**Kick-off: hand-launched mapping aeroplane**

We are a specialist maker selling through dealers. Their customers, surveyors and experienced hobby pilots, want an electric fixed-wing FPV mapping aeroplane that one person can carry to a field, launch and bring home. We plan 3,000 a year at a middle price. Dealers do the repairs, so any motor, speed controller or servo must come out without cutting the airframe.

What it must do:

- Span 1600 mm. Taken apart, it packs into a carton of 1200 x 400 x 400 mm. One person readies it in five minutes without tools.
- It is thrown by hand and lands on its belly on short grass.
- Supply is a six-cell pack, 22.2 V. It flies for an hour with a 500 g camera and stays controllable up to 100 km/h.
- Equipped, with its pack and a 150 g camera, it should weigh 2.83 kg. Greatest take-off mass is 5 kg, and at that mass it must stand a 4 g pull-out.
- People will pick it up by one wing tip. The wing must stay on.
- It works in strong sun and in air up to 40 °C.

What it must take:

- A mapping camera looking straight down. The first one is 58 x 42 x 30 mm, with a lens 24 mm across and 30 mm long, and two M3 holes 40 mm apart.
- An autopilot board with M3 holes on a 30.5 mm square, and a satellite receiver with compass, 30 x 30 x 10 mm, kept at least 80 mm from the power wiring.
- Dealers add the pilot's forward camera and video link to suit local radio rules. No propeller may stand in the view ahead.

Layout, structure, materials, processes and suppliers are open. Please show the main alternatives that you reject, and say plainly where a target is missed or still needs a test.

---

**What the brief turns into**

- Wing: 5 kg at 4 g is 5 x 9.81 x 4 / 2 = 98 N on each side.
- Air at 100 km/h: 0.5 x 1.225 x 27.8² = 473 Pa. This sizes control surfaces, tail and lids.
- Wing tip lift: 5 x 9.81 = 49 N trying to pull a wing off.

**1. Two motors on the wing keep the nose and the hand clear**

A single motor in the nose spins in the pilot's view and meets the ground first. A single pusher behind the wing sweeps close to the launching hand. I put one motor in each leading edge, 250 mm from the centre. The discs start 136 mm out, 59 mm clear of the 154 mm wide fuselage, and lie about 210 mm behind the nose. The propellers turn opposite ways, so their torques cancel.

**2. Bead foam, cored to skins**

Laid-up composite shells would be stiffer, but 3,000 sets a year is too much handwork for a middle price. Steam-chest moulded EPO forgives belly landings and comes out finished. In foam of 150 g/L, solid wings alone would weigh about 780 g (5.2 L), so wings, tail and lids are cored to skins of 3.2 to 3.5 mm, just above the 3 mm that fills reliably. Ailerons, elevators and rudder are small and stay solid.

The fuselage is two shells with walls placed by load: 5 mm in the nose, up to 7.5 mm at the grip, up to 7 mm on the belly and 4 mm in the boom. Five bulkheads prop the equipment floor on the belly.

**3. The wing splits just outside the fuselage**

A one-piece wing cannot enter a 1200 mm carton. Two panels joined 102.5 mm from the centre are about 707 mm long and leave the top of the fuselage free for lids.

- Bending at the joint: 98 N x (380 - 102.5) mm = 27 N m. The carbon joiner, 11.9 x 10 mm, sees 27,200 / 83 = 330 MPa. I allow 400 MPa; a 10 x 8 tube would see 470.
- Where the joiner ends, the 13 x 12 spar alone carries about 14 N m, or 240 MPa.
- A second tube, 73 mm behind the first, takes twist.
- A nylon M3 thumb screw stops each panel sliding off: 49 N / 4.5 mm² = 11 MPa in shear.
- Power and signals pass through two plugs that mate as the panel slides home.

**4. A tail that comes off without undoing a link**

Each stabiliser half slides onto a 6 mm tube and takes one thumb screw. The section is symmetric, so one moulding serves both sides. The elevator horns sit on drivers that stay with the fuselage, and a key on each elevator enters its driver. Two elevator servos would be simpler to link, but one servo pulling two rods saves a servo and keeps the halves together.

**5. Drive and endurance**

Each 2814 motor of 510 rpm/V turns a 9 x 7.5 inch propeller directly. At an assumed 10,500 rpm and a power coefficient of 0.08 the propeller needs 0.30 N m; the motor gives 0.40 continuously and 0.55 at peak. That is about 16 A from a 30 A controller. Pitch speed is 0.19 m x 175 rev/s = 33 m/s, or 120 km/h.

The motor's two 5 x 10 x 4 bearings take the pull, about 10 N standing still at a thrust coefficient of 0.1. A plywood plate and two cheeks carry it to the spar, so the nacelle is only a fairing. An aluminium plate behind the plywood holds clinch nuts, and the motor comes off from the front.

At 3.8 kg, an assumed lift-to-drag ratio of 8, 17 m/s and half the power lost, cruise needs about 160 W. A 10 Ah pack at 80% use gives 178 Wh, or 1.1 hours. A 5 Ah pack, about 0.7 kg lighter, would give about 40 minutes.

**6. Control surfaces against their servos**

All four servos stall at 0.18 N m; I count a third of that as continuous. Hinge moments assume a coefficient of 0.01 per degree at full throw and 100 km/h.

| Surface | Needs | Continuous | Stall |
|---|---|---|---|
| Aileron, ±20° | 0.06 N m | 0.08 | 0.24 |
| Both elevators, ±20° | 0.05 N m | 0.09 | 0.26 |
| Rudder, ±25° | 0.04 N m | 0.07 | 0.21 |

**7. Equipment and wiring**

The pack (170 x 65 x 58 mm) is strapped to a plywood floor under the canopy, with its plug on top as the isolator. A 60 A fuse sits in the pack's red lead, ahead of the plug; without it, nothing would break a short before the board. It is slow and has twice the rating of a wing's fuse, so that the wing's blows first. The camera stands on the same floor over a belly port, 50 mm behind the estimated balance point; going from 150 to 500 g would shift the balance by 0.35 x 50 / 3.73 = 5 mm. For the 500 g camera, the box therefore holds a second steel disc, 45 x 6 mm and 75 g, which is taped onto the one in the nose. Power board, autopilot and radio receiver sit on a tray under the rear hatch. The satellite receiver has an open well in the spine, more than 100 mm from the battery and motor wires. Straight aft, the 5 V leads of the two tail servos would pass about 35 mm below it. They drop through the tray's window behind the power board instead and run along the belly, 83 mm away at the nearest.

The board feeds each wing through a 30 A fuse and has separate 5 V supplies for servos and autopilot. Each controller lies over a 99 x 33 mm window in the wing's underside for cooling.

**8. Lids**

Each lid has a plywood tongue in front and a sprung bolt behind. The canopy snaps shut: a 22° ramp pushes the bolt back. A fingertip draws the bolt, and a soft pad lifts the lid clear.

**Making**

- Foam pieces: steam-chest moulded; hinge holes and the stabiliser's joiner hole drilled afterwards. The fin is moulded over its carbon rod.
- Root, wing and stabiliser ribs, elevator drivers and caps, latch housing, striker: injection-moulded ASA, which stands sun. The latch floor is laser-cut ASA.
- Latch bolt: moulded acetal, because it slides. Horns and backing plates: moulded PA6-GF30.
- Well liner: vacuum-formed ASA, drilled.
- Floor, tray, frames, motor plates, cheeks, tongues: laser-cut plywood. Nut plates: laser-cut aluminium 5052-H32.
- Pushrods and elevator rods: bent 1.5 mm stainless spring wire. Latch spring: coiled stainless wire.
- Power board: four-layer FR4.
- Bought: carbon tubes, motors, controllers, propellers, servos, hinges, hatch latch, connectors, pack, main fuse, two steel discs and electronics.

**Assembly and service**

1. Fit frames, stiffeners, the nose's steel disc, floor and tray, and glue the shells together.
2. Add nose tip, belly plate, liner, sleeves, root ribs and elevator drivers.
3. Put the elevator servo and rod joiner in through the belly port, and the two rods from aft. Tape the leads for both tail servos to the belly, 70 mm ahead of the port, and the elevator's also to the shell where it rises to its servo.
4. Hinge and link the rudder to the fin, then glue the fin on.
5. Fit camera and boards, tie the tail servos' leads under the tray, and fit the pack.
6. Build each wing: spars, rib with its harness, cover, motor mount, nacelle, motor, controller, servo, aileron.
7. Slide tail and wings onto their joiners, do up four thumb screws, and fit the propellers.
8. Fit the lids. Glue the canopy latch in with the canopy shut, which sets the bolt on its striker.

For repair, servos are only tacked, controllers are taped and both have plugs. The elevator servo leaves through the belly port.

**Check against the brief**

- Span 1600 mm: met.
- Carton: met. The fuselage is 1075 long, 306 high and 205 wide; two panels on edge beside it bring the width to about 315.
- Five minutes without tools: no tools needed as long as the propellers stay on their motors, turned along the span for packing, because their nuts take a spanner; time to be tested.
- Mass 2.83 kg: **missed**. I estimate 3.38 kg, the price of the dense foam and of 0.11 kg of steel in the nose. A lighter foam must save at least 0.55 kg of the present 0.9 kg (about 6 L x 150 g/L), or 0.44 kg if a lighter tail makes the steel needless, tail first, and pass the tests of grip, belly and spars. Half the density saves 0.45 kg, enough only without the steel, and leaves at best half the strength, about 0.75 MPa against the thumb's 0.9. With the steel, 0.35 / 0.9 = 39% of the density is left, and at best 0.58 MPa. Either way the grip must become thicker.
- 5 kg at 4 g: to be tested. The joiner sees 330 of the 400 MPa allowed, but the glued joints and the foam round the spars are unproven.
- Lifted by a wing tip: the screw holds by calculation, at 11 MPa against about 30 for moist nylon. With the other tip on the ground, half the weight bends the joint by 24.5 N x 0.7 m = 17 N m, less than the pull-out's 27. Rib glue to be tested.
- Supply of 22.2 V: met, with six cells of 3.7 V and controllers that take a full pack's 25.2 V.
- One hour, 100 km/h: to be tested.
- Hand launch: to be tested at 3.38 kg, **missed** at 5 kg. At a lift coefficient of 1.2 it flies from 43 km/h at 3.38 kg, but from 52 km/h at 5 kg, which is a hard throw. After a 5 m/s run, a 2 m push takes 5 x (14.4 - 5)² / (2 x 2) = 110 N, against 40 N at 3.38 kg. May heavy aircraft start from a bungee, with a hook in the belly? A 50 N thumb should put about 0.9 MPa into the grip, in foam good for 1.5.
- Belly landing: **missed** with rigid propellers, to be tested with folding ones. Blade tips pass 26 mm above the belly line, so long grass will catch them. Leaning 6° (26 mm in 250), a blade that stopped upright strikes the ground before the wing tip touches at 10° (143 mm in 800), so folding propellers must replace the rigid ones.
- Sun and 40 °C: to be tested.
- Camera and autopilot: met. The floor has a 26 mm hole for the lens, which ends 17 mm above the belly line, and two screw holes 40 mm apart; the tray has the autopilot's 30.5 mm square.
- Satellite receiver: met. It fits, and battery wires, motor wires and the servos' 5 V leads all keep the 80 mm as drawn. The elevator's lead has only 3 mm to spare where it rises to its servo, so it must be taped to the shell there too; the compass is to be tested with the servos working.
- Clear view ahead: met, but there is no mount for the forward camera; the dealer must make one.
- Replaceable drive and servos: met. The motor unscrews from the front, the 25 mm wide controller passes its 33 mm window, and the elevator servo, 32 x 12 mm, a port of 71 x 40 mm; the other servos lie in open pockets.
- Middle price: not costed; parts, moulds and labour must be priced before release.

One more weak spot is the balance. Without fuse and steel, 3.25 kg would balance at an estimated 329 mm behind the nose, 10 mm behind the ridge on the wing ribs, and the pack already starts 2 mm from the floor's front edge, so little forward adjustment is left. The 3.25 x 10 = 32.5 kg mm are made up by a steel disc of 45 x 9 mm, glued in behind the nose tip, with 0.112 x 264.5 = 29.6, and by the fuse with 0.018 x 162 = 2.9. That puts the balance point on the ridge.

The lighter foam, the thicker grip that it asks for, folding propellers, the second steel disc and a bungee hook are not in the model below yet. Release waits for foam, grip, propellers and costing, and for your word on the hook.

design.py (build123d, millimetres) builds the pieces and their assembly, and ends with product, the parts list, where each made piece names the folder of its shop programs. Its other words: bodies: what moves as one, the first standing still; joins: how the copies of a body hold; joints: a tree, each at 0 in the pose drawn; holds_by: the pair that keeps a setting, or hand, or load; stops: copies that meet at the end of a range; loops: pins that close a linkage; springs: their two ends; cables: drawn only; order: each copy with the way it comes from, and how far; show: about six seconds of the product at work; yearly: how many are made in a year; spec: the ratings, loads, sizes and flows of such a product; drives: what moves each axis; tools: tool points with their payload; balances: it walks, flies, swims or balances. Part 1 of 4:

FILE: design.py
"""Twin-motor mapping aeroplane of 1600 mm span: EPO foam on carbon tubes, with quick-release wings and tail.

x runs along the span (+x is the left wing), y from the nose tip aft, z up from the belly.
"""
import math
from functools import cache

from build123d import *


DRAFT = 1.5
PLASTIC_DRAFT, CORNER = 0.8, 0.5
PLY, THIN_PLY = 3, 2
HATCH_GAP, HAIRLINE = 0.4, 0.15
MOULDED_PLAY, CUT_PLAY, M3_FREE = 0.25, 0.3, 3.4  # across a hole
TRAILING_EDGE = 3  # the thinnest foam that fills
WALL, SKIN, RIB_DRAFT = 5, 3.2, 0.5

# Fuselage. Rows: y, half width, top, bottom, fullness above and below the widest line (2 is an ellipse).
FUSELAGE = [(0, 3, 82, 76, 2, 2), (4, 9, 88, 69, 2, 2), (16, 17.5, 96, 59, 2.1, 2.1), (37, 27.5, 107, 45, 2.1, 2.1),
            (69, 43, 124, 29, 2.2, 2.3), (114, 59.5, 142, 16, 2.4, 2.6), (174, 71, 158, 8, 2.7, 2.9),
            (254, 76, 170, 2, 2.8, 3.1), (344, 77, 176, 0, 2.9, 3.1), (444, 76, 176, 2, 3, 3.1),
            (544, 72, 171, 7, 3, 3.1), (644, 64, 160, 13, 2.9, 3.1), (734, 55, 147, 19, 2.8, 3),
            (824, 43, 133, 28, 2.6, 2.8), (914, 30, 117, 42, 2.4, 2.6), (990, 20, 103, 57, 2.3, 2.4),
            (1040, 13, 94, 68, 2.2, 2.2), (1065, 8, 88, 74, 2, 2), (1075, 3, 84, 79, 2, 2)]
WAIST = 0.48  # height of the widest line, as a share of the depth
# The wall is thicker where the hand grips for the launch and where the belly lands, and thinner in the tail boom. By the row's y: side, top, bottom
WALLS = {174: (5, 5, 6), 254: (6, 5, 7), 344: (7.5, 5, 7), 444: (6.5, 5, 6), 544: (4, 4, 5), **{y: (4, 4, 4) for y in (644, 734, 824, 914, 990)}}
RAIL_DEEP, CABIN_Y = 8, (50, 1000)
BULKHEADS = (115, 180, 250, 330, 397)  # they prop the floor on the belly
SERVO_PORT = (20, 757, 828)  # in the belly: half width, y, y; the elevator servo comes out through it, and so does warm air
NOSE_SEAM = 37
NOSE_Z, SPIGOT_D, SPIGOT_L = 76, 26, 12
PEGS, PEG_D, PEG_L, PEG_PLAY = [(46, 103), (110, 22.5), (240, 8.5), (560, 13.5), (742, 26), (930, 60), (1030, 76), (740, 140)], 4, 4, 0.05  # y, z

# Canopy, hatch, belly plate and the open well in the spine. Plans are half widths and y.
SILL, CANOPY_SEAT, CANOPY_END = 127, 156, 287
CANOPY_SIDE = [(60, 121), (150, SILL), (239, SILL), (258, 164), (262, 220), (60, 220)]  # y, z
CANOPY_NOSE, CANOPY_OVAL = 76, (69, 164)
CANOPY_PLAN = [(55, 248), (39, CANOPY_END)]
CANOPY_MOUTH = [(11, 88), (24, 95), (34, 103), (44, 142), (50, 170), (50, 180)]
CANOPY_ROOM, CANOPY_LUG, LIP_UNDER = [(60, 111), (80, 240), (42, 256), (39, 271)], (47, 55, 205, 215), 117
BRIDGE_HALF, BRIDGE_Y, BRIDGE_UNDER, HATCH_LIP = 35, (277, 336), 163, 155
LIFT_PAD, LIFT = (50, 8, 8), 2.5  # a soft strip under the canopy's rear edge, and how far it is squeezed
HATCH_PLAN = [(0, 341), (53, 345), (54, 450), (42, 592), (0, 597)]
HATCH_SEAT, HATCH_MOUTH, LEDGE_T = (159, 149), [(46, 345), (47, 450), (35, 586)], 4.5
TONGUE_W, TONGUE_L, TONGUE_LAP, TONGUE_PLAY, TONGUE_LEAD = 18, 26, 6, 1, 22  # the lead-in is an angle
WELL_HALF, WELL_Y, WELL_RIM = 22, (645, 725), (158.6, 146.9)
WELL_FLOOR, WELL_DRAFT, WELL_LEAD, WELL_LEAD_D = 126, 3, 700, 10
LINER_WALL, LINER_FLANGE, LINER_CORNER, GROMMET = 1, 1, 2, (14, 7, 2)
BELLY_PLAN, BELLY_SEAT, BELLY_WINDOWS = [(34, 275), (34, 415)], 7, (28, (281, 326), (334, 393))

# Wing, in its own frame: y from the leading edge, z from the chord plane. Rows: x, leading edge, trailing edge, thickness.
WING = Location((0, 264, 143), (-1.8, 0, 0))
CAMBER = 0.29  # of the thickness
WING_JOINT, RIB_W, RIB_WALL, JOINT_GAP = 102.5, 13.3, 1.2, 0.1
WING_ROOT, WING_END = (WING_JOINT + RIB_W, 0, 214, 30), (748, 0, 186, 25)
WING_TIP = [WING_END, (760, 1.5, 185.5, 24.5), (772, 8, 185, 22.5), (783, 20, 183, 19), (792, 39, 177, 14), (798, 68, 160, 8),
            (800, 92, 138, 4.5)]
WING_FILLET = [(40, 8), (56, 7), (68, 4.3), (78, 1.5), (WING_JOINT - RIB_W, 0)]  # x, swell of the root section
OUTER_RIB_END, KEY_END = 0.92, 0.76  # shares of the chord
BALANCE_MARK, MARK_HIGH = (54.5, 56), 0.4  # y, y of a ridge across the top of the ribs
MAIN_TUBE, REAR_TUBE = (62, 8), (135, 6)  # y, z
MAIN_SLEEVE_D, MAIN_JOINER_D, MAIN_SLEEVE_END, OUTER_SPAR = 13, 12, 385, (325, 640)
REAR_SLEEVE_D, REAR_JOINER_D, REAR_SLEEVE_END = 9, 8, 200
SLEEVES = ((MAIN_TUBE, MAIN_SLEEVE_D), (REAR_TUBE, REAR_SLEEVE_D))
MAIN_JOINER_WALL, SLEEVE_WALL, COLLAR_L, COLLAR_WALL = 1, 0.5, 7, 1.2
TUBE_PLAY, JOINER_FLOAT, FOAM_GAP = 0.1, 3, 0.3  # ground off each tube that goes into another; the room at a joiner's end, before a spar and before foam
OUTER_SPAR_D = MAIN_JOINER_D - TUBE_PLAY
# The spar cover is the wing's lower skin; it is glued to a ledge, the ribs and the spars
COVER_PLAN = [(WING_ROOT[0], 12), (747.5, 12), (747.5, 162), (701, 162), (701, 142), (526, 142), (526, 85), (482, 85), (482, 142), (416, 142), (416, 176), (WING_ROOT[0], 176)]
COVER_LEDGE, WEB_W, WING_RIBS = 2.5, 3.6, (118.7, 160, 270, 345, 416, 504, 565, 624, 688)
LEAD_WAYS = [(95, 122, 73, 117, 12.2), (156, 165, 76, 110, 12.2), (266, 420, 76, 86, 8), (476, 494, 76, 86, 8), (488, 493.5, 80, 96, 7)]  # x, x, y, y, ceiling
# Windows in the cover, under the controller and its plugs, the aileron servo's plug and the motor's plug
COOLING_WINDOW, SERVO_WINDOW, PLUG_WINDOW = (126, 224, 82, 114), (432, 497, 71, 91), (15.5, 73)
BLISTER_Y, BLISTER = 130, (10, 17, 3)  # half width, half length, height
AILERON_X, AILERON_Y, AILERON_HINGES, AILERON_HORN, AILERON_THROW = (420, 697), 146, (486, 624), 517, 20

# Nacelle and drive, in the wing's frame. Rows: y, half width, top.
NACELLE_X = 250
NACELLE = [(-32, 27.5, 19.5), (-27, 28.5, 21.3), (-15, 29, 24), (5, 28.5, 27.3), (25, 27, 28.5), (41, 24, 28), (50, 19.5, 27), (54, 14, 26)]
NACELLE_FOOT, TUNNEL_HALF = 4.5, 19.5
MOTOR_Z, MOTOR_BASE_Y = -4, -10
MOTOR_D, MOTOR_L, MOTOR_SEAT, MOTOR_STUD, STATOR_D, STATOR_L = 35, 30, 36, 19, 28, 14  # size 2814
MOTOR_HOLES, MOTOR_LEADS = [(9.5, 0), (-9.5, 0), (0, 12.5), (0, -12.5)], 14  # M3, 19 and 25 apart
CROSS_R, CROSS_T, MOUNT_HALF, MOUNT_CORNER = 22, 2.5, 22, 6  # the motor's cross mount, with four M3 holes on a circle of 44
MOTOR_BEARING, MOTOR_TUBE, MAGNETS = (10, 5, 4), (12, 26.8), (14, 4.6, 2)  # MR105
CHEEK_Z, CHEEK_TAB, MOUNT_AIR, NUT_PLATE_T, CLINCH = (0, 11), 12, 17, 1, (6.3, 1.5, 4.2, 0.9)  # M3 clinch nut: body and shank
LEAD_RELIEF = 1.5  # the nut plate's edge stands back from the plywood's, so that the motor's leads touch only wood
PROP_D, PROP_PITCH, PROP_HUB = 228.6, 190.5, 10  # 9 x 7.5 inch
ESC, ESC_AT = (48, 25, 10), (195, 98, 3)
MR30, MR30_AT, MR30_PITCH = (13.3, 5.2, 10), (41, -1), 3.5  # the motor's plug, and y, z of its mating face
# Plugs in a lead: Amass XT30U, and the servo plug of three pins at 2.54. Their mating faces: x, y, z of the pad that they are taped to
XT30U, JR = (10.2, 5.2, 10), (10.4, 4.2, 11)
SUPPLY_AT, THROTTLE_AT, AILERON_PLUG_AT = (142, 103, 9.1), (142, 90, 9.1), (452, 81, 4)

# Wing lock, root connectors and frame, in the wing's frame
WING_LOCK, WING_PAD, WING_LOCK_TOP = (97.5, 35), 8.3, 7  # x, y of the thumb screw; how far its seat lies under the chord, and its hole ends above it
PLUG_Z, ROOT_POWER, ROOT_SIGNAL = 6.5, (103, (24, 8, 10)), (80, (13, 6, 10))  # y and size: an MPX six-pin connector, and four shrouded pins at 2.54
STUB_POCKETS = [(110, 73, 118, 0.4, 12.5), (85, 16, 50, -2.5, 11.5), (85, 73.5, 125.5, -0.5, 14.5), (85, 144, 166, 0.5, 9.5)]  # x of the end, y, y, z, z; the leads pass through the first
FRAME_X, FRAME = 58, [(49, -6), (146, -6), (146, 13.5), (77, 13.5), (69, 18), (49, 18)]
FRAME_WINDOW = (96, 42, 10)  # y, long, high

# Stabiliser: z from its chord plane. Rows as for the wing.
TAIL = Location((0, 0, 84))
TAIL_JOINT, TAIL_RIB_W = 51.5, 10.5
TAIL_ROOT, TAIL_END = (TAIL_JOINT + TAIL_RIB_W, 883, 1050, 18), (236, 931, 1050, 13)
TAIL_TIP = [TAIL_END, (245, 935, 1050, 12.5), (253, 945, 1050, 11), (260, 964, 1049, 8.5), (264, 990, 1044, 6), (265, 1008, 1036, 4)]
TAIL_FILLET = [(6, 5), (20, 3.5), (31, 1), (TAIL_JOINT - TAIL_RIB_W, 0)]
TAIL_RIB_END, TAIL_KEY_END = 0.722, 0.7
ELEVATOR_Y, ELEVATOR_END, ELEVATOR_HINGES, ELEVATOR_THROW, ELEVATOR_HORN = 1010, 222, (95, 190), 20, 16
TAIL_TUBE_Y, TAIL_TUBE_D, TAIL_TUBE_L = 950, 6, 244
TAIL_LOCK, TAIL_PAD, TAIL_MARK = (46.5, 921), 9.4, (962, 969)  # the mark is a low pad across the joint
LOCK_TONGUE, INSERT_D, THUMB_SCREW_L = (10, 4.2, 9.5), 4, 12
TAIL_ROOMS = [[(20, 885), (205, 936), (205, 943.5), (20, 943.5)], [(20, 956.5), (230, 956.5), (230, 992), (20, 992)]]  # cored from the root
COUPLER_D, COUPLER_SLEEVE_D, HUB_R, DRIVER_GAP, CUP_ROOM = 3 - TUBE_PLAY, 4, 5.5, 0.3, 35
DOG_Y, DOG = 12, (8, 2, 6)  # the key between elevator and driver

# Fin. Rows: z at the leading edge, z at the trailing edge, leading edge, trailing edge, thickness.
FIN_ROOT, FIN_END = (158, 95, 805, 1053, 29), (282, 282, 915, 1053, 16)
FIN_TIP = [FIN_END, (291, 291, 924, 1053, 15), (298, 298, 937, 1053, 12.5), (303, 303, 956, 1053, 9), (306, 306, 990, 1052, 4.5)]
FIN_FILLET = [(0, 0), (7, 1), (14, 3.5), (21, 7), (30, 8)]  # depth under the seam, swell
FIN_HEEL = (1015, 1056, 3.4)  # y, y, half width of a pad that lets each shell fill under the trailing edge
FIN_ROOM = (929.5, 262)  # y, z where the hollow ends that is cored from the root
FIN_KEY, FIN_KEY_H = (870, 929), 7  # on the shells, in that hollow
FOOT_POCKET, FOOT_POCKET_HALF = (840, 927), 8  # under the fin
FIN_ROD_Y, FIN_ROD_Z, FIN_ROD_D, FIN_LEAD_Y = 935, (107, 277), 4, 948
RUDDER_PLUG_Z, FIN_GROOVE = 139, (0.5, 5.7)  # the groove's floor and half width
RUDDER_Y, RUDDER_Z, RUDDER_HINGES, RUDDER_HORN, RUDDER_THROW = 1005, (122, 271), (145, 248), 188, 25

# Hinges, horns and links
HINGE_D, HINGE_L, HINGE_GAP, HINGE_SINK, END_GAP = 3, 14, 0.4, 4.5, 1.2
HINGE_MARK = (1.2, 0.6)  # a line in the skin over each aileron hinge: wide, deep
HORN_T, HORN_HOLE, HORN_AT, HORN_PLATE, HORN_TONGUE, HORN_WEDGE, HORN_GRIP = 2, 16.5, 15, (15, 8, 1.4), 6, 6, 8
HORN_EYE, ARM_EYE = 2.8, 1.7
WIRE_D, WIRE_R, WIRE_CROSS, WIRE_TAIL, ROD_L, LINK_L = 1.5, 2.5, 2.4, 3, 53, 46
STOPPER_D, STOPPER_L, STOPPER_HOLE, STOPPER_PLAY, STOPPER_NECK, STOPPER_STUD = 5, 6.5, 2.2, 0.2, 2.6, 2.4
NECK_L = HORN_T + 2 * STOPPER_PLAY
# The pockets take a micro servo of the 23 x 12 size
SERVO_L, SERVO_W, SERVO_EARS, SERVO_EAR_T, SERVO_UP, SERVO_DOWN, SERVO_AX, SERVO_COLLAR = 22.8, 12.2, 32.3, 2.5, 6.8, 15.9, 6.1, 4
ARM_Z, ARM_T, ARM_SHORT, ARM_LONG = 14.2, 1.5, 11, 14
AILERON_LINK, RUDDER_LINK = (-3.3, -4.6, -7.6), (0, 0, -3.6)  # horn's middle, its slope, servo's axis
AILERON_SLOPE = -10
TAIL_SERVO_Y, ROD_SLOT = 772, (868, 930)
ROD_JOINER, ROD_JOINER_Y, ROD_PITCH = (16, 8, 7), 819, 5
ELEVATOR_ROD_Y, ROD_PUSH = (813, 836, 985, 1017), 11  # ends and knees; a rod slides so far through the joiner to enter its stopper

# Latches
LATCH = Location((0, CANOPY_END + HATCH_GAP, 174), (3, 0, 0))
LATCH_W, LATCH_L, LATCH_H, LATCH_WALL, LATCH_CROWN, LATCH_FLOOR = 42, 37, 5.5, 1.5, 300, 1
BOLT_W, BOLT_H, BOLT_OUT, BOLT_TRAVEL, BOLT_SHOULDER, BOLT_NOSE, BOLT_RIDGE = 10, 3, 7, 4.6, (13, 3), 3, (2.2, 8)  # the thumb ridge: thick, high
STRIKER_W, STRIKER_T, STRIKER_L, STRIKER_H, STRIKER_RAMP, STRIKER_LAP, STRIKER_PLAY = 12, 1.8, 8, 11.7, 22, 4, 0.3  # the ramp is an angle
BOLT_GATE_Y, BOLT_GATE_RECESS = 7, (0.6, 4)  # deep, long: the gate's stub lies under the bolt's sliding flank
SPRING_D, SPRING_WIRE, SPRING_FITTED, SPRING_FREE = 3, 0.4, 22, 27.5
SLIDE = Location((0, 596, 158), (-6, 0, 0))
SLIDE_CASE, SLIDE_TOP, SLIDE_PIN, SLIDE_KNOB, SLIDE_TRAVEL = (9, 31, 11), 7.8, 3, (-13, 19.5), 7

# Equipment
FLOOR_Z, FLOOR_PLAN = 45, [(33, 91), (43, 112), (50, 135), (59, 175), (63, 240), (63.5, 402)]
FLOOR_WINDOW, FLOOR_WINDOWS = (17, 32), [(20.5, y) for y in range(120, 321, 40)] + [(47.5, y) for y in range(220, 381, 40)]
TRAY_Z, TRAY_PLAN = 92, [(67, 440), (65, 530), (60.5, 600)]
TIE_Y, TIE, LEAD_D = 532, (2.5, 1, 4.6), 1.3  # wide, thick, span
STIFFENER, STIFFENER_Z, STIFFENER_D = [(68.5, 500), (32.3, 860)], 70, 3
BATTERY, BATTERY_Y, GRIP_PAD = (65, 170, 58), 178, (25, 120, 2.5)
STRAP_Y, STRAP_W, STRAP_T, PACK_PLUG_Y = (140, 215), 20, 1.2, 223
CAMERA, CAMERA_Y, LENS_D, LENS_L, CAMERA_SCREWS, CAMERA_PORT = (58, 42, 30), 369, 24, 30, 40, (50, 40)
BOARD, BOARD_Y, BOARD_HOLES, BOARD_CORNER, STANDOFF_L = (76, 64, 1.6), 480, (68, 56), 3, 10
POWER_Y, WING_POWER_X, XT60_PITCH, XT30_PITCH, MAIN_LEAD_HOLE = -22.5, 20, 7.2, 5, 3  # Amass XT30PW sockets, and holes for the lead of the XT60
MAIN_LEAD, BRANCH_LEAD, PHASE_LEAD = 4.5, 3.5, 3  # silicone wire of 12, 14 and 16 AWG
# JST XH headers: pins, x, y. Pin 1 lies toward -x; those for servos have their signals first, then 5 V, and ground last
XH_PITCH = 2.5
SIGNAL_SOCKETS = {"right wing": (4, -21, 15), "left wing": (4, 21, 15), "elevator": (3, -21, 25), "rudder": (3, 21, 25), "autopilot": (10, 0, 25)}
PILOT, PILOT_Y, PILOT_HOLES = (38, 38, 1.6), 562, 30.5  # the common 30.5 square of M3 holes
RECEIVER, RECEIVER_AT = (14, 30, 7), (40, 562)
GPS, GPS_Y = (30, 30, 10), 670
NOSE_WEIGHT = (45, 9)  # a steel disc that brings the balance onto the ribs' ridge
FUSE, FUSE_AT = (12.5, 58, 10), (-5.5, 157)  # in the pack's red lead, on the front strap


# ---------------------------------------------------------------- forms that the pieces are cut from
def lean(angle):
    return math.tan(math.radians(angle))


def between(a, b, at):
    """The row that lies between rows a and b where their first number is at."""
    share = (at - a[0]) / (b[0] - a[0])
    return tuple(p + (q - p) * share for p, q in zip(a, b))


def face(points, radius=0.0):
    """A polygon with its sharper corners rounded."""
    points = [Vector(p) for p in points]
    outline = Face(Wire.make_polygon(points))
    sharp = [b for a, b, c in zip(points[-1:] + points, points, points[1:] + points[:1]) if (b - a).get_angle(c - b) > 20]
    corners = [v for v in outline.vertices() if any((Vector(v) - p).length < 1e-6 for p in sharp)]
    return outline.fillet_2d(radius, corners) if radius else outline


def grown(outline, by):
    """A polygon with each side moved outward."""
    turn = math.copysign(1, sum(a[0] * b[1] - b[0] * a[1] for a, b in zip(outline, outline[1:] + outline[:1])))
    sides = [Vector(b[1] - a[1], a[0] - b[0]).normalized() * turn for a, b in zip(outline, outline[1:] + outline[:1])]
    moved = [Vector(*p) + (m + n) * (by / (1 + m.dot(n))) for p, m, n in zip(outline, sides[-1:] + sides, sides)]
    return [(p.X, p.Y) for p in moved]


def prism(outline, axis, narrow, wide, radius=0.0, draft=DRAFT):
    """An outline of the other two coordinates, true at narrow and opening with draft toward wide."""
    put = {"x": lambda p, t: (t, *p), "y": lambda p, t: (p[0], t, p[1]), "z": lambda p, t: (*p, t)}[axis]
    more = abs(wide - narrow) * lean(draft)
    ends = [face([put(p, t) for p in grown(outline, by)], radius and radius + by) for t, by in ((narrow, 0), (wide, more))]
    return Solid.make_loft([end.outer_wire() for end in ends], ruled=True)


def oblong(a0, a1, b0, b1):
    return [(a0, b0), (a1, b0), (a1, b1), (a0, b1)]


def cuboid(x0, x1, y0, y1, z0, z1):
    return Solid.make_box(x1 - x0, y1 - y0, z1 - z0, Plane((x0, y0, z0)))


def both_sides(plan):
    return [*plan, *[(-x, y) for x, y in reversed(plan) if x]]


def rod(d, start, end):
    way = Vector(end) - Vector(start)
    return Solid.make_cylinder(d / 2, way.length, Plane(start, z_dir=way))


def cored(d, start, end):
    """A moulded hole, true at start and opening with draft."""
    way = Vector(end) - Vector(start)
    return Solid.make_cone(d / 2, d / 2 + way.length * lean(PLASTIC_DRAFT), way.length, Plane(start, z_dir=way))


def drilled(d, start, end):
    """A blind hole with the drill's point."""
    return rod(d, start, end).fuse(Solid.make_cone(d / 2, 0, d / 2 / lean(59), Plane(end, z_dir=Vector(end) - Vector(start))))


def eased(solid, axis, end, radius):
    """A solid with the edges of its first (0) or last (-1) face along the axis rounded."""
    return solid.fillet(radius, solid.faces().sort_by(axis)[end].edges())


def flipped(shape):
    return shape.mirror(Plane.YZ)


def fuselage_section(row, half):
    """half: the left side only, which leaves the centre plane with draft; its flat lies at that x."""
    y, w, top, bottom, above, below = row
    waist, points = bottom + WAIST * (top - bottom), []
    for k in range(17):
        across, up = math.sin(k * math.pi / 16), -math.cos(k * math.pi / 16)
        n, high = (above, top - waist) if up > 0 else (below, waist - bottom)
        r = (abs(across) ** n + abs(up) ** n) ** (-1 / n)
        points.append(Vector(w * r * across, y, waist + (high - w * r * across * lean(DRAFT)) * r * up))
    step = w * math.pi / 16
    if half is None:
        ring = points + [Vector(-p.X, y, p.Z) for p in points[-2::-1]]
        return Wire([Edge.make_spline(ring, [Vector(step, 0, 0)] * 2, parameters=list(range(33)), scale=False)])
    points[0], points[-1] = Vector(half, y, bottom), Vector(half, y, top)
    ways = [Vector(way, 0, lean(DRAFT)) * step for way in (1, -1)]
    return Wire([Edge.make_spline(points, ways, parameters=list(range(17)), scale=False), Edge.make_line(points[-1], points[0])])


@cache
def fuselage(half=None):
    return Solid.make_loft([fuselage_section(row, half) for row in FUSELAGE])


@cache
def cabin(half, wall=None):
    """The room inside the fuselage's wall, or inside an even one."""
    rows, skipped = [], {None: 2, RAIL_DEEP: 3}.get(wall, 1)
    for k in range(skipped, len(FUSELAGE) - skipped):
        before, row, after = FUSELAGE[k - 1:k + 2]
        walls = (wall,) * 3 if wall else WALLS.get(row[0], (WALL,) * 3)
        slant = [thick * math.hypot(1, (after[n] - before[n]) / (after[0] - before[0])) for n, thick in enumerate(walls, 1)]
        rows.append((row[0], row[1] - slant[0], row[2] - slant[1], row[3] + slant[2], *row[4:]))
    return Solid.make_loft([fuselage_section(row, half) for row in rows])


def foil_point(u, chord, thick, camber, side):
    """Distance from the nose and height of a NACA four-digit section's upper (1) or lower (-1) skin; u is the root of the chord's share."""
    s = u * u
    half = 5 * (thick - 0.35 * TRAILING_EDGE) * (0.2969 * u - 0.126 * s - 0.3516 * s ** 2 + 0.2843 * s ** 3 - 0.1036 * s ** 4)
    middle = camber * thick * (1 - ((s - 0.4) / (0.4 if s < 0.4 else 0.6)) ** 2)
    nose_draft = 0.08 * thick * (u - s)
    return Vector(chord * s + nose_draft, middle + side * (half + s * TRAILING_EDGE / 2))


def foil(put, chord, thick, camber, inset=0.0, end=1.0, sides=(1, -1)):
    """The section's outline, moved in by inset and cut off at the share end; put lays it in space."""
    skins = []
    for side in sides:
        points, first = [put(inset + 0.25 * max(inset, 0), 0)], 0.03 * max(inset, 0)
        for k in range(1, 15):
            u = first + (math.sqrt(end) - first) * k / 14
            p, ahead = (foil_point(v, chord, thick, camber, side) for v in (u, u + 1e-4))
            way = (ahead - p).normalized()
            points.append(put(p.X + inset * side * way.Y * (k < 14), p.Y - inset * side * way.X))
        skins.append(Edge.make_spline(points, parameters=list(range(15))))
    if len(skins) == 2:
        return Wire([skins[0], Edge.make_line(skins[0] @ 1, skins[1] @ 1), skins[1]])
    corner = put(chord * end, 0)
    return Wire([skins[0], Edge.make_line(skins[0] @ 1, corner), Edge.make_line(corner, skins[0] @ 0)])


def panel_section(row, camber, inset=0.0, end=1.0):
    x, front, rear, thick = row
    return foil(lambda s, h: Vector(x, front + s, h), rear - front, thick, camber, inset, end)


def skin(row, camber, y, side):
    """Height of a panel's upper or lower skin."""
    return foil_point(math.sqrt((y - row[1]) / (row[2] - row[1])), row[2] - row[1], row[3], camber, side).Y


def wing_row(x):
    return between(WING_ROOT, WING_END, x)


def root_form(root, camber, x0, x1, inset, end, draft=0.0):
    """A slice of a panel's root, for ribs and the foam keys in them; it shrinks with draft from x0 to x1."""
    insets = (inset, inset + abs(x1 - x0) * lean(draft))
    rows = [(x, *root[1:]) for x in (x0, x1)]
    ends = [end - (i - inset) / (rows[0][2] - rows[0][1]) for i in insets]
    return Solid.make_loft([panel_section(row, camber, i, e) for row, i, e in zip(rows, insets, ends)], ruled=True)


@cache
def wing_panel():
    return Solid.make_loft([panel_section(row, CAMBER) for row in (wing_row(WING_JOINT + JOINT_GAP), WING_END)], ruled=True)


@cache
def wing_room():
    """What lies between the wing's skins."""
    return Solid.make_loft([panel_section(wing_row(x), CAMBER, SKIN, 0.9) for x in (WING_JOINT, WING_END[0] + 5)], ruled=True)


def tail_rooms():
    room = Solid.make_loft([panel_section(between(TAIL_ROOT, TAIL_END, x), 0, SKIN + 0.3, 0.72) for x in (10, TAIL_END[0])], ruled=True)
    return [room.intersect(prism(plan, "z", -15, 15, draft=0)).solid() for plan in TAIL_ROOMS]


@cache
def tail_panel():
    return Solid.make_loft([panel_section(row, 0) for row in (TAIL_ROOT, TAIL_END)], ruled=True)


@cache
def wing_stub():
    """The wing's root on the fuselage, which swells into the fillet."""
    _, front, rear, thick = WING_ROOT
    sections = [foil(lambda s, h: Vector(x, front - 1.6 * swell + s, h - 0.2 * swell), rear - front + 12 * swell, thick + swell,
                     CAMBER * thick / (thick + swell), -0.3 * swell) for x, swell in WING_FILLET]
    return Solid.make_loft(sections).moved(WING)


@cache
def tail_stub():
    _, front, rear, thick = TAIL_ROOT
    sections = [panel_section((x, front - 2.5 * swell, rear + 3 * swell, thick + swell), 0, -0.5 * swell, 0.9) for x, swell in TAIL_FILLET]
    return Solid.make_loft(sections).moved(TAIL)


def fin_section(row, sides=(1, -1), inset=0.0, end=1.0):
    z0, z1, front, rear, thick = row
    return foil(lambda s, h: Vector(h, front + s, z0 + (z1 - z0) * s / (rear - front)), rear - front, thick, 0, inset, end, sides)


def fin_seam(y):
    return between((FIN_ROOT[2], FIN_ROOT[0]), (FIN_ROOT[3], FIN_ROOT[1]), y)[1]


@cache
def fin_panel():
    return Solid.make_loft([fin_section(FIN_ROOT), fin_section(FIN_END)], ruled=True)


@cache
def fin_foot():
    """The left half of the fillet that the fin stands on."""
    z0, z1, front, rear, thick = FIN_ROOT
    rows = [(z0 - down, z1 - 0.4 * down, front - 0.9 * down - 2 * swell, rear + 0.6 * swell, thick + 2 * swell) for down, swell in FIN_FILLET]
    return Solid.make_loft([fin_section(row, (1,)) for row in rows])


def fin_heel():
    front, rear, half = FIN_HEEL
    return prism([(front, 85), (rear, 85), (rear, fin_seam(rear)), (front, fin_seam(front))], "x", half, 0, draft=0)


@cache
def nacelle_form():
    sections = []
    for y, w, top in NACELLE:
        points = [Vector(NACELLE_X + w * a, y, NACELLE_FOOT + (top - NACELLE_FOOT) * b)
                  for a, b in ((1, 0), (0.98, 0.35), (0.91, 0.68), (0.74, 0.9), (0.4, 0.98), (0, 1))]
        points += [Vector(2 * NACELLE_X - p.X, y, p.Z) for p in points[-2::-1]]
        sections.append(Wire([Edge.make_spline(points, parameters=[0, 1, 2, 3, 4.3, 5.8, 7.3, 8.6, 9.6, 10.6, 11.6]), Edge.make_line(points[-1], points[0])]))
    return Solid.make_loft(sections)


def level(y0, y1, z0, z1):
    """All that lies above a plane through two points of the side view."""
    return prism([(y0, z0), (y1, z1), (y1, 320), (y0, 320)], "x", -120, 120, draft=0)


def canopy_form(gap=0.0):
    """The oval nose is let into the shell, which leaves the canopy a blunt edge."""
    wide, long = CANOPY_OVAL
    with BuildPart() as form:
        with BuildSketch(Plane.XY.offset(100)):
            with Locations((0, CANOPY_NOSE + long)):
                Ellipse(wide - gap, long - gap)
                Rectangle(240, 2 * (CANOPY_NOSE + long - CANOPY_SIDE[1][0]))
        extrude(amount=130)
        add(prism(CANOPY_SIDE, "x", -110, 110, 8, draft=0).moved(Pos(0, -gap, 0)), mode=Mode.INTERSECT)
        add(prism(both_sides(CANOPY_PLAN), "z", CANOPY_SEAT, 220, 6, -1 if gap else 0).moved(Pos(0, -gap, 0)))
    return form.part


def hatch_seat(y):
    return between((HATCH_PLAN[0][1], HATCH_SEAT[0]), (HATCH_PLAN[-1][1], HATCH_SEAT[1]), y)[1]


def hatch_form(gap=0.0):
    return prism(grown(both_sides(HATCH_PLAN), -gap), "z", 145, 220, 8 - gap, 3).cut(cuboid(-120, 120, 300, 640, 100, 300).cut(level(290, 650, hatch_seat(290), hatch_seat(650))))


def belly_form(gap=0.0):
    return prism(grown(both_sides(BELLY_PLAN), -gap), "z", BELLY_SEAT, -30, 12 - gap, 3)


def well_form(inset=0.0):
    """The well's room; inset moves floor and walls inward."""
    less = 2 * (LINER_FLANGE + inset + (WELL_RIM[0] - WELL_FLOOR - inset) * lean(WELL_DRAFT))
    with BuildPart() as room:
        with BuildSketch(Plane((0, sum(WELL_Y) / 2, WELL_FLOOR + inset))):
            RectangleRounded(2 * WELL_HALF - less, WELL_Y[1] - WELL_Y[0] - less, 4 - inset)
        extrude(amount=50, taper=-WELL_DRAFT)
    return room.part.solid()


def well_rim(under=0.0):
    """All that lies above the liner's sloping rim."""
    ends = WELL_Y[0] - 40, WELL_Y[1] + 40
    return level(*ends, *(between(*zip(WELL_Y, WELL_RIM), y)[1] - under for y in ends))


def well_seat(gap=0.0):
    """The rebate for the liner's flange."""
    return cuboid(-WELL_HALF - gap, WELL_HALF + gap, WELL_Y[0] - gap, WELL_Y[1] + gap, WELL_FLOOR, 180).intersect(well_rim(LINER_WALL)).solid()


def fin_room(wall=SKIN):
    rows = [between((0, *FIN_ROOT), (1, *FIN_END), share)[1:] for share in (-0.8, 1)]
    room = Solid.make_loft([fin_section(row, inset=wall, end=0.7) for row in rows], ruled=True)
    return room.intersect(cuboid(-30, 30, 700, FIN_ROOM[0], 60, FIN_ROOM[1])).solid()


def fin_key():
    """The left half."""
    side = [(y, fin_seam(y) - 2) for y in FIN_KEY] + [(y, fin_seam(y) + FIN_KEY_H) for y in FIN_KEY[::-1]]
    return fin_room(SKIN + HAIRLINE).intersect(prism(side, "x", 0, 20, draft=0)).solid()


# ---------------------------------------------------------------- where hinges, horns, links and servos lie
def at(origin, x=(1, 0, 0), z=(0, 0, 1)):
    return Plane(origin, x_dir=x, z_dir=z).location


def other_side(place):
    """The place on the right wing of a piece that is symmetric about its own XZ plane."""
    p = Plane(place)
    return at(*(Vector(-v.X, v.Y, v.Z) for v in (p.origin, p.x_dir, p.z_dir)))


def aileron_hinge(x):
    ends = [(end, AILERON_Y, skin(wing_row(end), CAMBER, AILERON_Y, 1) - HINGE_SINK) for end in AILERON_X]
    return Vector(between(*ends, x))


class Link:
    """A servo, its rod and the horn. In the frame, X is the hinge line, Y points aft and the horn stands toward -Z."""

    def __init__(self, frame, middle, slope, servo_z):
        self.frame, self.servo_z = frame, servo_z
        self.horn = frame * Location((0, HORN_AT, middle), (slope, 0, 0)) * Rot(0, 0, 90)
        rod_x = HORN_T / 2 + STOPPER_PLAY + STOPPER_HOLE
        self.arm_x = rod_x - WIRE_R - WIRE_CROSS / 2
        eye = (frame.inverse() * self.horn * Pos(-HORN_AT, 0, -HORN_HOLE)).position
        tip = Vector(self.arm_x, -LINK_L, servo_z - ARM_LONG)
        way = Vector(0, eye.Y - tip.Y, eye.Z - tip.Z)
        self.servo = frame * at((self.arm_x - ARM_Z, -LINK_L, servo_z), (0, -1, 0), (1, 0, 0))
        self.arm = self.servo * Rot(0, 0, 90)
        self.rod = frame * at(tip, way, (1, 0, 0))
        self.stopper = frame * at(eye + Vector(HORN_T / 2 + STOPPER_PLAY, 0, 0), way, (1, 0, 0))

    def servo_pockets(self):
        def pocket(x0, x1, y0, y1):
            x, top = self.arm_x - ARM_Z, self.servo_z + SERVO_W / 2
            return prism(oblong(x + x0, x + x1, y0 - LINK_L, y1 - LINK_L), "z", top, top - 22).moved(self.frame)
        ear = (SERVO_EARS - SERVO_L) / 2
        return [pocket(-SERVO_DOWN, SERVO_UP, -SERVO_AX, SERVO_L - SERVO_AX), pocket(-0.1, SERVO_EAR_T + 0.1, -SERVO_AX - ear - 0.2, SERVO_L - SERVO_AX + ear + 0.2),
                pocket(SERVO_UP - 0.1, ARM_Z + 3.5, -10, 10.5)]

    def horn_pockets(self):
        """Seats for the horn's foot and its backing plate, and the slot between them."""
        long, wide, _ = HORN_PLATE
        seats = [prism(oblong(-front, long / 2 + 0.2, -wide / 2 - 0.1, wide / 2 + 0.1), "z", 0, side * 5, draft=12).moved(self.horn * horn_seat(side))
                 for side, front in ((1, long / 2 + 0.2), (-1, HORN_AT + 2))]
        middle = (self.frame.inverse() * self.horn).position
        return [*seats, prism(oblong(-HORN_T / 2, HORN_T / 2, middle.Y - HORN_TONGUE / 2 - 0.6, middle.Y + HORN_TONGUE / 2 + 0.6), "z", middle.Z + 6, middle.Z - 7, draft=0.5).moved(self.frame)]


def horn_seat(side):
    return Location((0, 0, side * HORN_GRIP / 2), (0, side * HORN_WEDGE, 0))


AILERON_AXIS = aileron_hinge(AILERON_X[1]) - aileron_hinge(AILERON_X[0])
AILERON = Link(at(aileron_hinge(AILERON_HORN), AILERON_AXIS, AILERON_AXIS.cross(Vector(0, 1, 0))), *AILERON_LINK)
RUDDER = Link(at((0, RUDDER_Y, RUDDER_HORN), (0, 0, 1), (-1, 0, 0)), *RUDDER_LINK)
AILERON_HINGE_PLACES = [AILERON.frame * Pos(x - AILERON_HORN, 0, 0) * Rot(AILERON_SLOPE, 0, 0) * Rot(0, 0, 90) for x in AILERON_HINGES]
ELEVATOR_HINGE_PLACES = [at((x, ELEVATOR_Y, 0), (0, 1, 0)) for x in ELEVATOR_HINGES]
RUDDER_HINGE_PLACES = [at((0, RUDDER_Y, z), (0, 1, 0), (1, 0, 0)) for z in RUDDER_HINGES]
Z_BEND = WIRE_R + WIRE_CROSS / 2
ROD_Z = TAIL.position.Z + ELEVATOR_HORN
DRIVER_X = TAIL_JOINT - TAIL_RIB_W + DRIVER_GAP
ROD_X = DRIVER_X + HORN_T + STOPPER_PLAY + STOPPER_HOLE
TAIL_SERVO = at((-ARM_Z - Z_BEND, TAIL_SERVO_Y, ROD_Z - ARM_SHORT), (0, -1, 0), (1, 0, 0))
PAD_Z = CANOPY_SEAT + LIFT - LIFT_PAD[2]
MOUNT_Y = MOTOR_BASE_Y + CROSS_T
FLOOR_TOP, TRAY_TOP = FLOOR_Z + THIN_PLY, TRAY_Z + THIN_PLY


def hinge_holes(places, way):
    return [drilled(HINGE_D + 0.1, (-way * 2, 0, 0), (way * (HINGE_L + 0.5), 0, 0)).moved(place) for place in places]


def hinge_marks():
    wide, deep = HINGE_MARK
    mark = prism(oblong(-HINGE_L, HINGE_L, -wide / 2, wide / 2), "z", HINGE_SINK - deep, HINGE_SINK + 2, draft=15)
    return [mark.moved(place) for place in AILERON_HINGE_PLACES]


def vee_nose(y, throw):
    """Side view of a control surface that is hinged on its centre line."""
    front, back = y + HINGE_GAP, 12 * lean(throw + 1)
    return [(front, 1.6), (front + back, 13.6), (y + 80, 13.6), (y + 80, -13.6), (front + back, -13.6), (front, -1.6)]


# ---------------------------------------------------------------- foam mouldings
def tongue_way(lip, under, long):
    """The lip that a lid's tongue goes under rises toward its edge, so that the lid can tip."""
    start, low = lip - long, under - 8
    rise = under + (long + 1) * lean(TONGUE_LEAD)
    return prism([(start - 2, low), (lip + 1, low), (lip + 1, rise), (start, under), (start - 2, under)], "x", TONGUE_W / 2 + 1, -1, draft=0)


def shell_hollows():
    """Seats, slots and ways in each fuselage shell, beside the cabin"""
    slot = ROD_Z - 3.3, ROD_Z + 2.7
    (x0, y0), (x1, y1) = STIFFENER
    groove, (belly_half, *belly_windows) = STIFFENER_D / 2 + 0.05, BELLY_WINDOWS
    in_wing = [prism(grown(FRAME, HAIRLINE), "x", FRAME_X + PLY, -1, draft=RIB_DRAFT),
               *(rod(d + 0.05, (-1, *tube), (110, *tube)) for tube, d in SLEEVES), *(prism(oblong(*pocket), "x", end, 50, 3, 0) for end, *pocket in STUB_POCKETS)]
    in_tail = [rod(TAIL_TUBE_D + 0.05, (-1, TAIL_TUBE_Y, 0), (60, TAIL_TUBE_Y, 0)), rod(COUPLER_SLEEVE_D + 0.05, (-1, ELEVATOR_Y, 0), (60, ELEVATOR_Y, 0))]
    bridge_front = [(230, 140), (BRIDGE_Y[0], 140), (BRIDGE_Y[0], PAD_Z), (CANOPY_END + 0.3, PAD_Z), (CANOPY_END + 0.3, 180), (230, 180)]
    return [canopy_form(), prism(both_sides(CANOPY_MOUTH), "z", LIP_UNDER - 7, SILL + 3, draft=0),
            tongue_way(CANOPY_MOUTH[0][1], LIP_UNDER, TONGUE_LAP), tongue_way(HATCH_MOUTH[0][1], HATCH_LIP, TONGUE_LAP / 3), prism(bridge_front, "x", BRIDGE_HALF, -1, draft=0),
            cuboid(-LATCH_W / 2 - 0.1, LATCH_W / 2 + 0.1, -5, LATCH_L + 0.1, -LATCH_H - LATCH_FLOOR, 10).moved(LATCH),
            hatch_form(), prism(both_sides(HATCH_MOUTH), "z", HATCH_SEAT[1] - 2 * LEDGE_T, 165, 5, draft=0),
            rod(SLIDE_PIN + 0.2, (0, -1, 0), (0, SLIDE_TRAVEL, 0)).moved(SLIDE),
            well_form(-0.1), well_seat(0.1), prism(oblong(-SERVO_PORT[0], *SERVO_PORT), "z", 10, 45, 8, draft=0),
            belly_form(), *(prism(oblong(-belly_half, belly_half, *window), "z", 0, 25, 6, draft=0) for window in belly_windows),
            prism(grown(both_sides(FLOOR_PLAN), 0.2), "z", FLOOR_Z, FLOOR_TOP, draft=0),
            prism(grown(both_sides(TRAY_PLAN), 0.2), "z", TRAY_Z, TRAY_TOP, draft=0),
            prism([*STIFFENER, (-1, y1), (-1, y0)], "z", STIFFENER_Z - groove, STIFFENER_Z + groove, draft=0),
            rod(2 * groove - 0.02, (x0, y0, STIFFENER_Z), (x1, y1, STIFFENER_Z)),
            rod(SPIGOT_D + 0.1, (0, NOSE_SEAM - 5, NOSE_Z), (0, CABIN_Y[0] + 5, NOSE_Z)),
            prism([(-1, ROD_SLOT[0]), (25, ROD_SLOT[0]), (28, ROD_SLOT[0] + 16), (45, ROD_SLOT[0] + 17), (45, ROD_SLOT[1]), (-1, ROD_SLOT[1])], "z", *slot, draft=0),
            prism([(y, ROD_Z + 5) for y in FOOT_POCKET] + [(y, fin_seam(y) - WALL) for y in FOOT_POCKET[::-1]], "x", FOOT_POCKET_HALF, -1, 3),
            cuboid(-1, FIN_GROOVE[0] + JR[1], FIN_LEAD_Y - FIN_GROOVE[1], FIN_LEAD_Y + FIN_GROOVE[1], ROD_Z - 3, 130), rod(FIN_ROD_D + 0.05, (0, FIN_ROD_Y, FIN_ROD_Z[0] - 0.2), (0, FIN_ROD_Y, 140)),
            *(tool.moved(WING) for tool in in_wing), *(tool.moved(TAIL) for tool in in_tail)]


def shell_ledges():
    """What stays solid inside the wall: both ends, the ledges round each opening, bulkheads and bosses"""
    hatch_end, well = HATCH_PLAN[-1][1] + 10, [(y + way * 5, z - 8) for y, z, way in zip(WELL_Y, WELL_RIM, (-1, 1))]
    front, rear = BRIDGE_Y
    spine = [(CANOPY_SIDE[2][0] + 6, CANOPY_SEAT - LEDGE_T), (front - 1, CANOPY_SEAT - LEDGE_T), (front - 1, PAD_Z - LEDGE_T), (CANOPY_END + LEDGE_T, PAD_Z - LEDGE_T),
             (CANOPY_END + WALL, BRIDGE_UNDER), (rear - 3, BRIDGE_UNDER), (rear, HATCH_LIP), (HATCH_MOUTH[0][1] + 2, HATCH_LIP), (hatch_end, hatch_seat(hatch_end) - LEDGE_T)]
    sides = [oblong(0, CABIN_Y[0], 0, 200), oblong(CABIN_Y[1], 1100, 0, 200), oblong(0, CANOPY_SIDE[1][0], LIP_UNDER, 200),
             *([*under, (under[-1][0], 200), (under[0][0], 200)] for under in (spine, well)),
             oblong(BELLY_PLAN[0][1] - WALL, BELLY_PLAN[1][1] + WALL, 0, BELLY_SEAT + WALL), oblong(FIN_ROD_Y - 5.5, FIN_ROD_Y + 5.5, FIN_ROD_Z[0] - LEDGE_T, 200)]
    return [*(prism(side, "x", -5, 90, draft=0) for side in sides),
            *(prism(oblong(y - LEDGE_T / 2, y + LEDGE_T / 2, -5, FLOOR_Z + 1), "x", -2, 90, draft=RIB_DRAFT) for y in BULKHEADS),
            *(rod(PEG_D + 2 * SKIN, (-2, y, z), (90, y, z)) for y, z in PEGS), rod(TAIL_TUBE_D + 2 * SKIN, (-2, TAIL_TUBE_Y, 0), (60, TAIL_TUBE_Y, 0)).moved(TAIL),
            *(rod(d + 2 * SKIN, (FRAME_X + PLY, *tube), (90, *tube)).moved(WING) for tube, d in SLEEVES)]


def shelf(plan, z):
    """A ledge under the edge of a plywood plate"""
    return cuboid(0, 90, plan[0][1], plan[-1][1], z - LEDGE_T, z + 0.5).cut(prism(both_sides([(x - SKIN, y) for x, y in plan]), "z", z - 9, z + 9, draft=0))


def shell_rails():
    """The rails that carry the canopy and the stiffener"""
    rails = [(CANOPY_SIDE[1][0] - 1, CANOPY_SIDE[2][0] + 4, SILL - LEDGE_T - 1, SILL + 1),
             (STIFFENER[0][1] - 4, STIFFENER[1][1] + 4, STIFFENER_Z - STIFFENER_D / 2 - SKIN, STIFFENER_Z + STIFFENER_D / 2 + SKIN)]
    with BuildPart() as ribs:
        add([prism(oblong(*rail), "x", 20, 90, draft=0) for rail in rails])
        add(cabin(-3, RAIL_DEEP), mode=Mode.SUBTRACT)
    return ribs.part


def lock_notch(y):
    """Room in a foam key for the socket of a panel's lock."""
    half = LOCK_TONGUE[0] / 2 + 2.2
    return cuboid(0, WING_JOINT, y - half, y + half, -15, 30)


def wing_key_notches(side):
    """Room in a foam key for the collars inside a root rib; side 1 is the wing's, -1 the fuselage's. The front notch takes the signal plug's collar too."""
    x, (signal_y, (wide, _, _)) = (WING_JOINT, WING_JOINT + side * (COLLAR_L + 0.5)), ROOT_SIGNAL
    (front, _), rear = [(y - d / 2 - COLLAR_WALL - 0.4, y + d / 2 + COLLAR_WALL + 0.4) for (y, _), d in SLEEVES]
    return [cuboid(min(x), max(x), *span, -15, 30) for span in ((front, signal_y - wide / 2 + COLLAR_WALL), rear)]


@cache
def shell():
    rib_x, tail_x = WING_JOINT - RIB_W, TAIL_JOINT - TAIL_RIB_W
    wing_key = root_form(WING_ROOT, CAMBER, rib_x - 0.5, WING_JOINT - JOINT_GAP - RIB_WALL - 0.2, RIB_WALL + 0.05, KEY_END, PLASTIC_DRAFT).cut(*wing_key_notches(-1), lock_notch(WING_LOCK[1]))
    tail_key = root_form(TAIL_ROOT, 0, tail_x - 0.5, TAIL_JOINT - JOINT_GAP - RIB_WALL - 0.2, RIB_WALL + 0.05, TAIL_KEY_END, PLASTIC_DRAFT)
    tail_key = tail_key.cut(lock_notch(TAIL_LOCK[1]))
    with BuildPart() as room:
        add(cabin(-1))
        for solid in (*shell_ledges(), shelf(FLOOR_PLAN, FLOOR_Z), shelf(TRAY_PLAN, TRAY_Z), shell_rails()):
            add(solid, mode=Mode.SUBTRACT)
    with BuildPart() as half:
        add(fuselage(-0.3))
        add(cuboid(0, 90, NOSE_SEAM, 1100, -5, 200), mode=Mode.INTERSECT)
        for form in (wing_stub(), tail_stub(), fin_foot(), fin_heel(), fin_key(), Compound(wing_key.solids()).moved(WING), Compound(tail_key.solids()).moved(TAIL)):
            add(form)
        for hollow in (room.part, *shell_hollows()):
            add(hollow, mode=Mode.SUBTRACT)
    return half.part


def pegs(side, more=0.0):
    """The pegs of the left (1) or right (-1) shell, which take turns along the seam; with more, their sockets."""
    return [Solid.make_cone(PEG_D / 2 + more, PEG_D / 2 + more - 0.25, PEG_L + 1 + 3 * more, Plane((side, y, z), z_dir=(-side, 0, 0))) for y, z in PEGS[side > 0::2]]


def tail_servo_pockets():
    x, y, z = TAIL_SERVO.position
    return [prism(oblong(y - SERVO_AX, y - SERVO_AX + SERVO_L, z - SERVO_W / 2, z + SERVO_W / 2), "x", x - SERVO_DOWN, 1, draft=0.5),
            prism(oblong(y - 20, y, z - 2.5, z + 2.5), "x", x - SERVO_DOWN + 1, 1, draft=0.5)]


@cache
def make_left_shell():
    with BuildPart() as half:
        add([shell(), *pegs(1)])
        add(pegs(-1, PEG_PLAY), mode=Mode.SUBTRACT)
    return half.part


@cache
def make_right_shell():
    x, y, z = TAIL_SERVO.position
    with BuildPart() as boss:  # seat of the elevator servo
        add(prism(oblong(y - 11, y + 22, z - 11, z + 11), "x", x, -60))
        add(cabin(None, SKIN / 2), mode=Mode.INTERSECT)
    with BuildPart() as half:
        add(mirror(shell(), Plane.YZ, mode=Mode.PRIVATE))
        add([boss.part, *pegs(-1)])
        add([*tail_servo_pockets(), *pegs(1, PEG_PLAY)], mode=Mode.SUBTRACT)
    return half.part


@cache
def make_nose_tip():
    with BuildPart() as tip:
        add(fuselage())
        add(cuboid(-50, 50, -5, NOSE_SEAM, 0, 200), mode=Mode.INTERSECT)
        with BuildSketch(Plane.XY.offset(NOSE_Z)):  # spigot
            r, end = SPIGOT_D / 2, NOSE_SEAM + SPIGOT_L
            Polygon((0, NOSE_SEAM - 1), (r, NOSE_SEAM - 1), (r - 0.1, end - 1), (r - 1.1, end), (0, end), align=None)
        revolve(axis=Axis((0, 0, NOSE_Z), (0, 1, 0)))
    return tip.part

def canopy_hollows():
    x0, _, y0, y1 = CANOPY_LUG
    with BuildPart() as room:
        add(cabin(None, SKIN))
        add(prism(both_sides(CANOPY_ROOM), "z", 200, SILL - 10, draft=0), mode=Mode.INTERSECT)
        add([cuboid(x0, 90, y0, y1, 0, 220), cuboid(-90, -x0, y0, y1, 0, 220)], mode=Mode.SUBTRACT)
    return room.part


def striker_side():
    """In the latch's frame: the lip that lies under the bolt, and the ramp below it."""
    edge, top, slope = STRIKER_LAP - BOLT_OUT, 0.1 - LATCH_H - STRIKER_PLAY, lean(STRIKER_RAMP)
    low, across = top - STRIKER_H, STRIKER_T * math.hypot(1, slope)

    def ramp(z):
        return edge - (top - 0.5 - z) * slope

    return [(edge - STRIKER_L, top), (edge, top), (edge, top - 0.5), (ramp(low), low), (ramp(low) - across, low),
            (ramp(top - STRIKER_T) - across, top - STRIKER_T), (edge - STRIKER_L, top - STRIKER_T)]


def striker_seat():
    """The notch for the striker's ramp, and the recess over it in which the bolt and a fingertip lie."""
    *_, foot, knee, front = striker_side()
    under = between(knee[::-1], foot[::-1], foot[1] - 2)[::-1]
    half = STRIKER_W / 2 + 0.2
    return [prism([under, knee, (knee[0], knee[1] + 0.5), (2, knee[1] + 0.5), (2, under[1])], "x", -half, half, draft=0).moved(LATCH),
            prism(oblong(-half - 0.3, half + 0.3, front[0] - 1, 10), "z", front[1], 10, 2, 8).moved(LATCH)]


def canopy_lugs():
    x0, x1, y0, y1 = CANOPY_LUG
    lip = CANOPY_MOUTH[0][1] + 1
    lug = prism(oblong(x0 + 0.3, x1, y0 + 0.3, y1 - 0.3), "z", SILL - 6, SILL + 1)
    return [lug, flipped(lug), prism(oblong(-TONGUE_W / 2, TONGUE_W / 2, lip, lip + TONGUE_L - TONGUE_LAP - 1), "z", LIP_UNDER - TONGUE_PLAY, SILL + 1)]


@cache
def make_canopy():
    with BuildPart() as canopy:
        add(fuselage())
        add(canopy_form(HATCH_GAP), mode=Mode.INTERSECT)
        add(canopy_hollows(), mode=Mode.SUBTRACT)
        add(striker_seat(), mode=Mode.SUBTRACT)
        add(canopy_lugs())
    return canopy.part


def slide_pocket():
    wide, long, high = SLIDE_CASE
    return cuboid(-wide / 2 - 0.05, wide / 2 + 0.05, -long - 0.6, 8, SLIDE_TOP - high, 20).moved(SLIDE)


def hatch_lug():
    front = HATCH_MOUTH[0][1] + 1
    return oblong(-TONGUE_W / 2, TONGUE_W / 2, front, front + TONGUE_L - TONGUE_LAP - 1)


def hatch_hollow():
    """Leaves a rim, the lug for the tongue and a pad round the latch."""
    wide, long, _ = SLIDE_CASE
    pad = oblong(-wide / 2 - SKIN - 0.1, wide / 2 + SKIN + 0.1, SLIDE.position.Y - long - SKIN - 1, 620)
    with BuildPart() as room:
        add(cabin(None, SKIN))
        add(prism(grown(both_sides(HATCH_PLAN), -SKIN - HATCH_GAP), "z", 180, 140, 5, draft=0), mode=Mode.INTERSECT)
        add([prism(plan, "z", 135, 185, draft=0) for plan in (grown(hatch_lug(), 2), pad)], mode=Mode.SUBTRACT)
    return room.part


@cache
def make_hatch():
    with BuildPart() as hatch:
        add(fuselage())
        add(hatch_form(HATCH_GAP), mode=Mode.INTERSECT)
        add([hatch_hollow(), slide_pocket()], mode=Mode.SUBTRACT)
        add(prism(hatch_lug(), "z", HATCH_LIP - TONGUE_PLAY, HATCH_SEAT[0] + 1))
    return hatch.part


def camera_port():
    """Wide enough for a driver to reach the camera's screws."""
    wide, long = CAMERA_PORT
    return prism(oblong(-wide / 2, wide / 2, CAMERA_Y - long / 2, CAMERA_Y + long / 2), "z", BELLY_SEAT + 1, -5, 12, 3)


@cache
def make_belly_plate():
    with BuildPart() as plate:
        add(fuselage())
        add(belly_form(HAIRLINE), mode=Mode.INTERSECT)
        add(camera_port(), mode=Mode.SUBTRACT)
    return plate.part


def tube_groove(tube, d, x0, x1):
    y, z = tube
    r = d / 2 + 0.03
    foot = [Vector(x0, y + r, z), Vector(x0, y + r + 0.4, -15), Vector(x0, y - r - 0.4, -15), Vector(x0, y - r, z)]
    section = Wire([Edge.make_three_point_arc(foot[-1], (x0, y, z + r), foot[0]), *(Edge.make_line(a, b) for a, b in zip(foot, foot[1:]))])
    return Solid.extrude(Face(section), (x1 - x0, 0, 0))


def aileron_form(more, front):
    x0, x1 = (x - AILERON_HORN for x in AILERON_X)
    return prism(oblong(x0 - more, x1 + more, front, 90), "z", HINGE_SINK + 2.5, -25, draft=0).moved(AILERON.frame)


def cover_form(gap=0.0):
    return prism(grown(COVER_PLAN, -gap), "z", 2.5, -15, draft=0).cut(wing_room())


def wing_bays():
    """The room under the upper skin, less the ribs, the webs over the spars and the pads"""
    cheek, (plug_y, plug_z) = MOUNT_HALF - PLY / 2, MR30_AT
    standing = [*((x, SKIN, 0, 200) for x in WING_RIBS), *((NACELLE_X + way * cheek, PLY + 2 * SKIN, 0, MAIN_TUBE[0]) for way in (1, -1)),
                *((x, HINGE_D + 2 * SKIN, AILERON_Y - HINGE_L - 4, AILERON_Y) for x in AILERON_HINGES)]
    plans = [*(oblong(x - wide / 2, x + wide / 2, y0, y1) for x, wide, y0, y1 in standing),
             *(oblong(110, end, y - WEB_W / 2, y + WEB_W / 2) for (y, _), end in ((MAIN_TUBE, WING_END[0]), (REAR_TUBE, REAR_SLEEVE_END + WEB_W)))]
    pads = [(ESC_AT[0] - 12, ESC_AT[0] + 12, ESC_AT[1] - 8, ESC_AT[1] + 8, ESC_AT[2] + ESC[2]), (NACELLE_X - 5, NACELLE_X + 5, plug_y + 1, plug_y + MR30[2], plug_z + MR30[1] / 2),
            *((x - 9, x - 1, y - 4, y + 4, z) for x, y, z in (SUPPLY_AT, THROTTLE_AT, AILERON_PLUG_AT))]
    with BuildPart() as bays:
        add([wing_room(), cuboid(110, WING_END[0], 5, 180, -15, 2)])
        add(prism(grown(COVER_PLAN, -COVER_LEDGE), "z", -14, 30, draft=0), mode=Mode.INTERSECT)
        for plan in plans:
            add(prism(plan, "z", -16, 30, draft=RIB_DRAFT), mode=Mode.SUBTRACT)
        add([prism(oblong(*plan), "z", z, 30) for *plan, z in pads], mode=Mode.SUBTRACT)
    return bays.part


def wing_hollows():
    """Grooves, bays and pockets in the underside"""
    cheeks = []
    for x in (NACELLE_X - MOUNT_HALF, NACELLE_X + MOUNT_HALF - PLY):
        cheeks += [cuboid(x - 0.05, x + PLY + 0.05, -5, MAIN_TUBE[0], -15, CHEEK_Z[1]), cuboid(x - 0.05, x + PLY + 0.05, -5, 21, -15, 18)]
    return [wing_bays(), cover_form(), tube_groove(MAIN_TUBE, MAIN_SLEEVE_D, 95, MAIN_SLEEVE_END + 0.2),
            tube_groove(MAIN_TUBE, OUTER_SPAR_D, OUTER_SPAR[0], OUTER_SPAR[1] + 0.2), tube_groove(REAR_TUBE, REAR_SLEEVE_D, 95, REAR_SLEEVE_END + 0.2),
            *(prism(oblong(*plan), "z", ceiling, -15) for *plan, ceiling in LEAD_WAYS), *cheeks, *AILERON.servo_pockets(), aileron_form(0, -HINGE_GAP)]
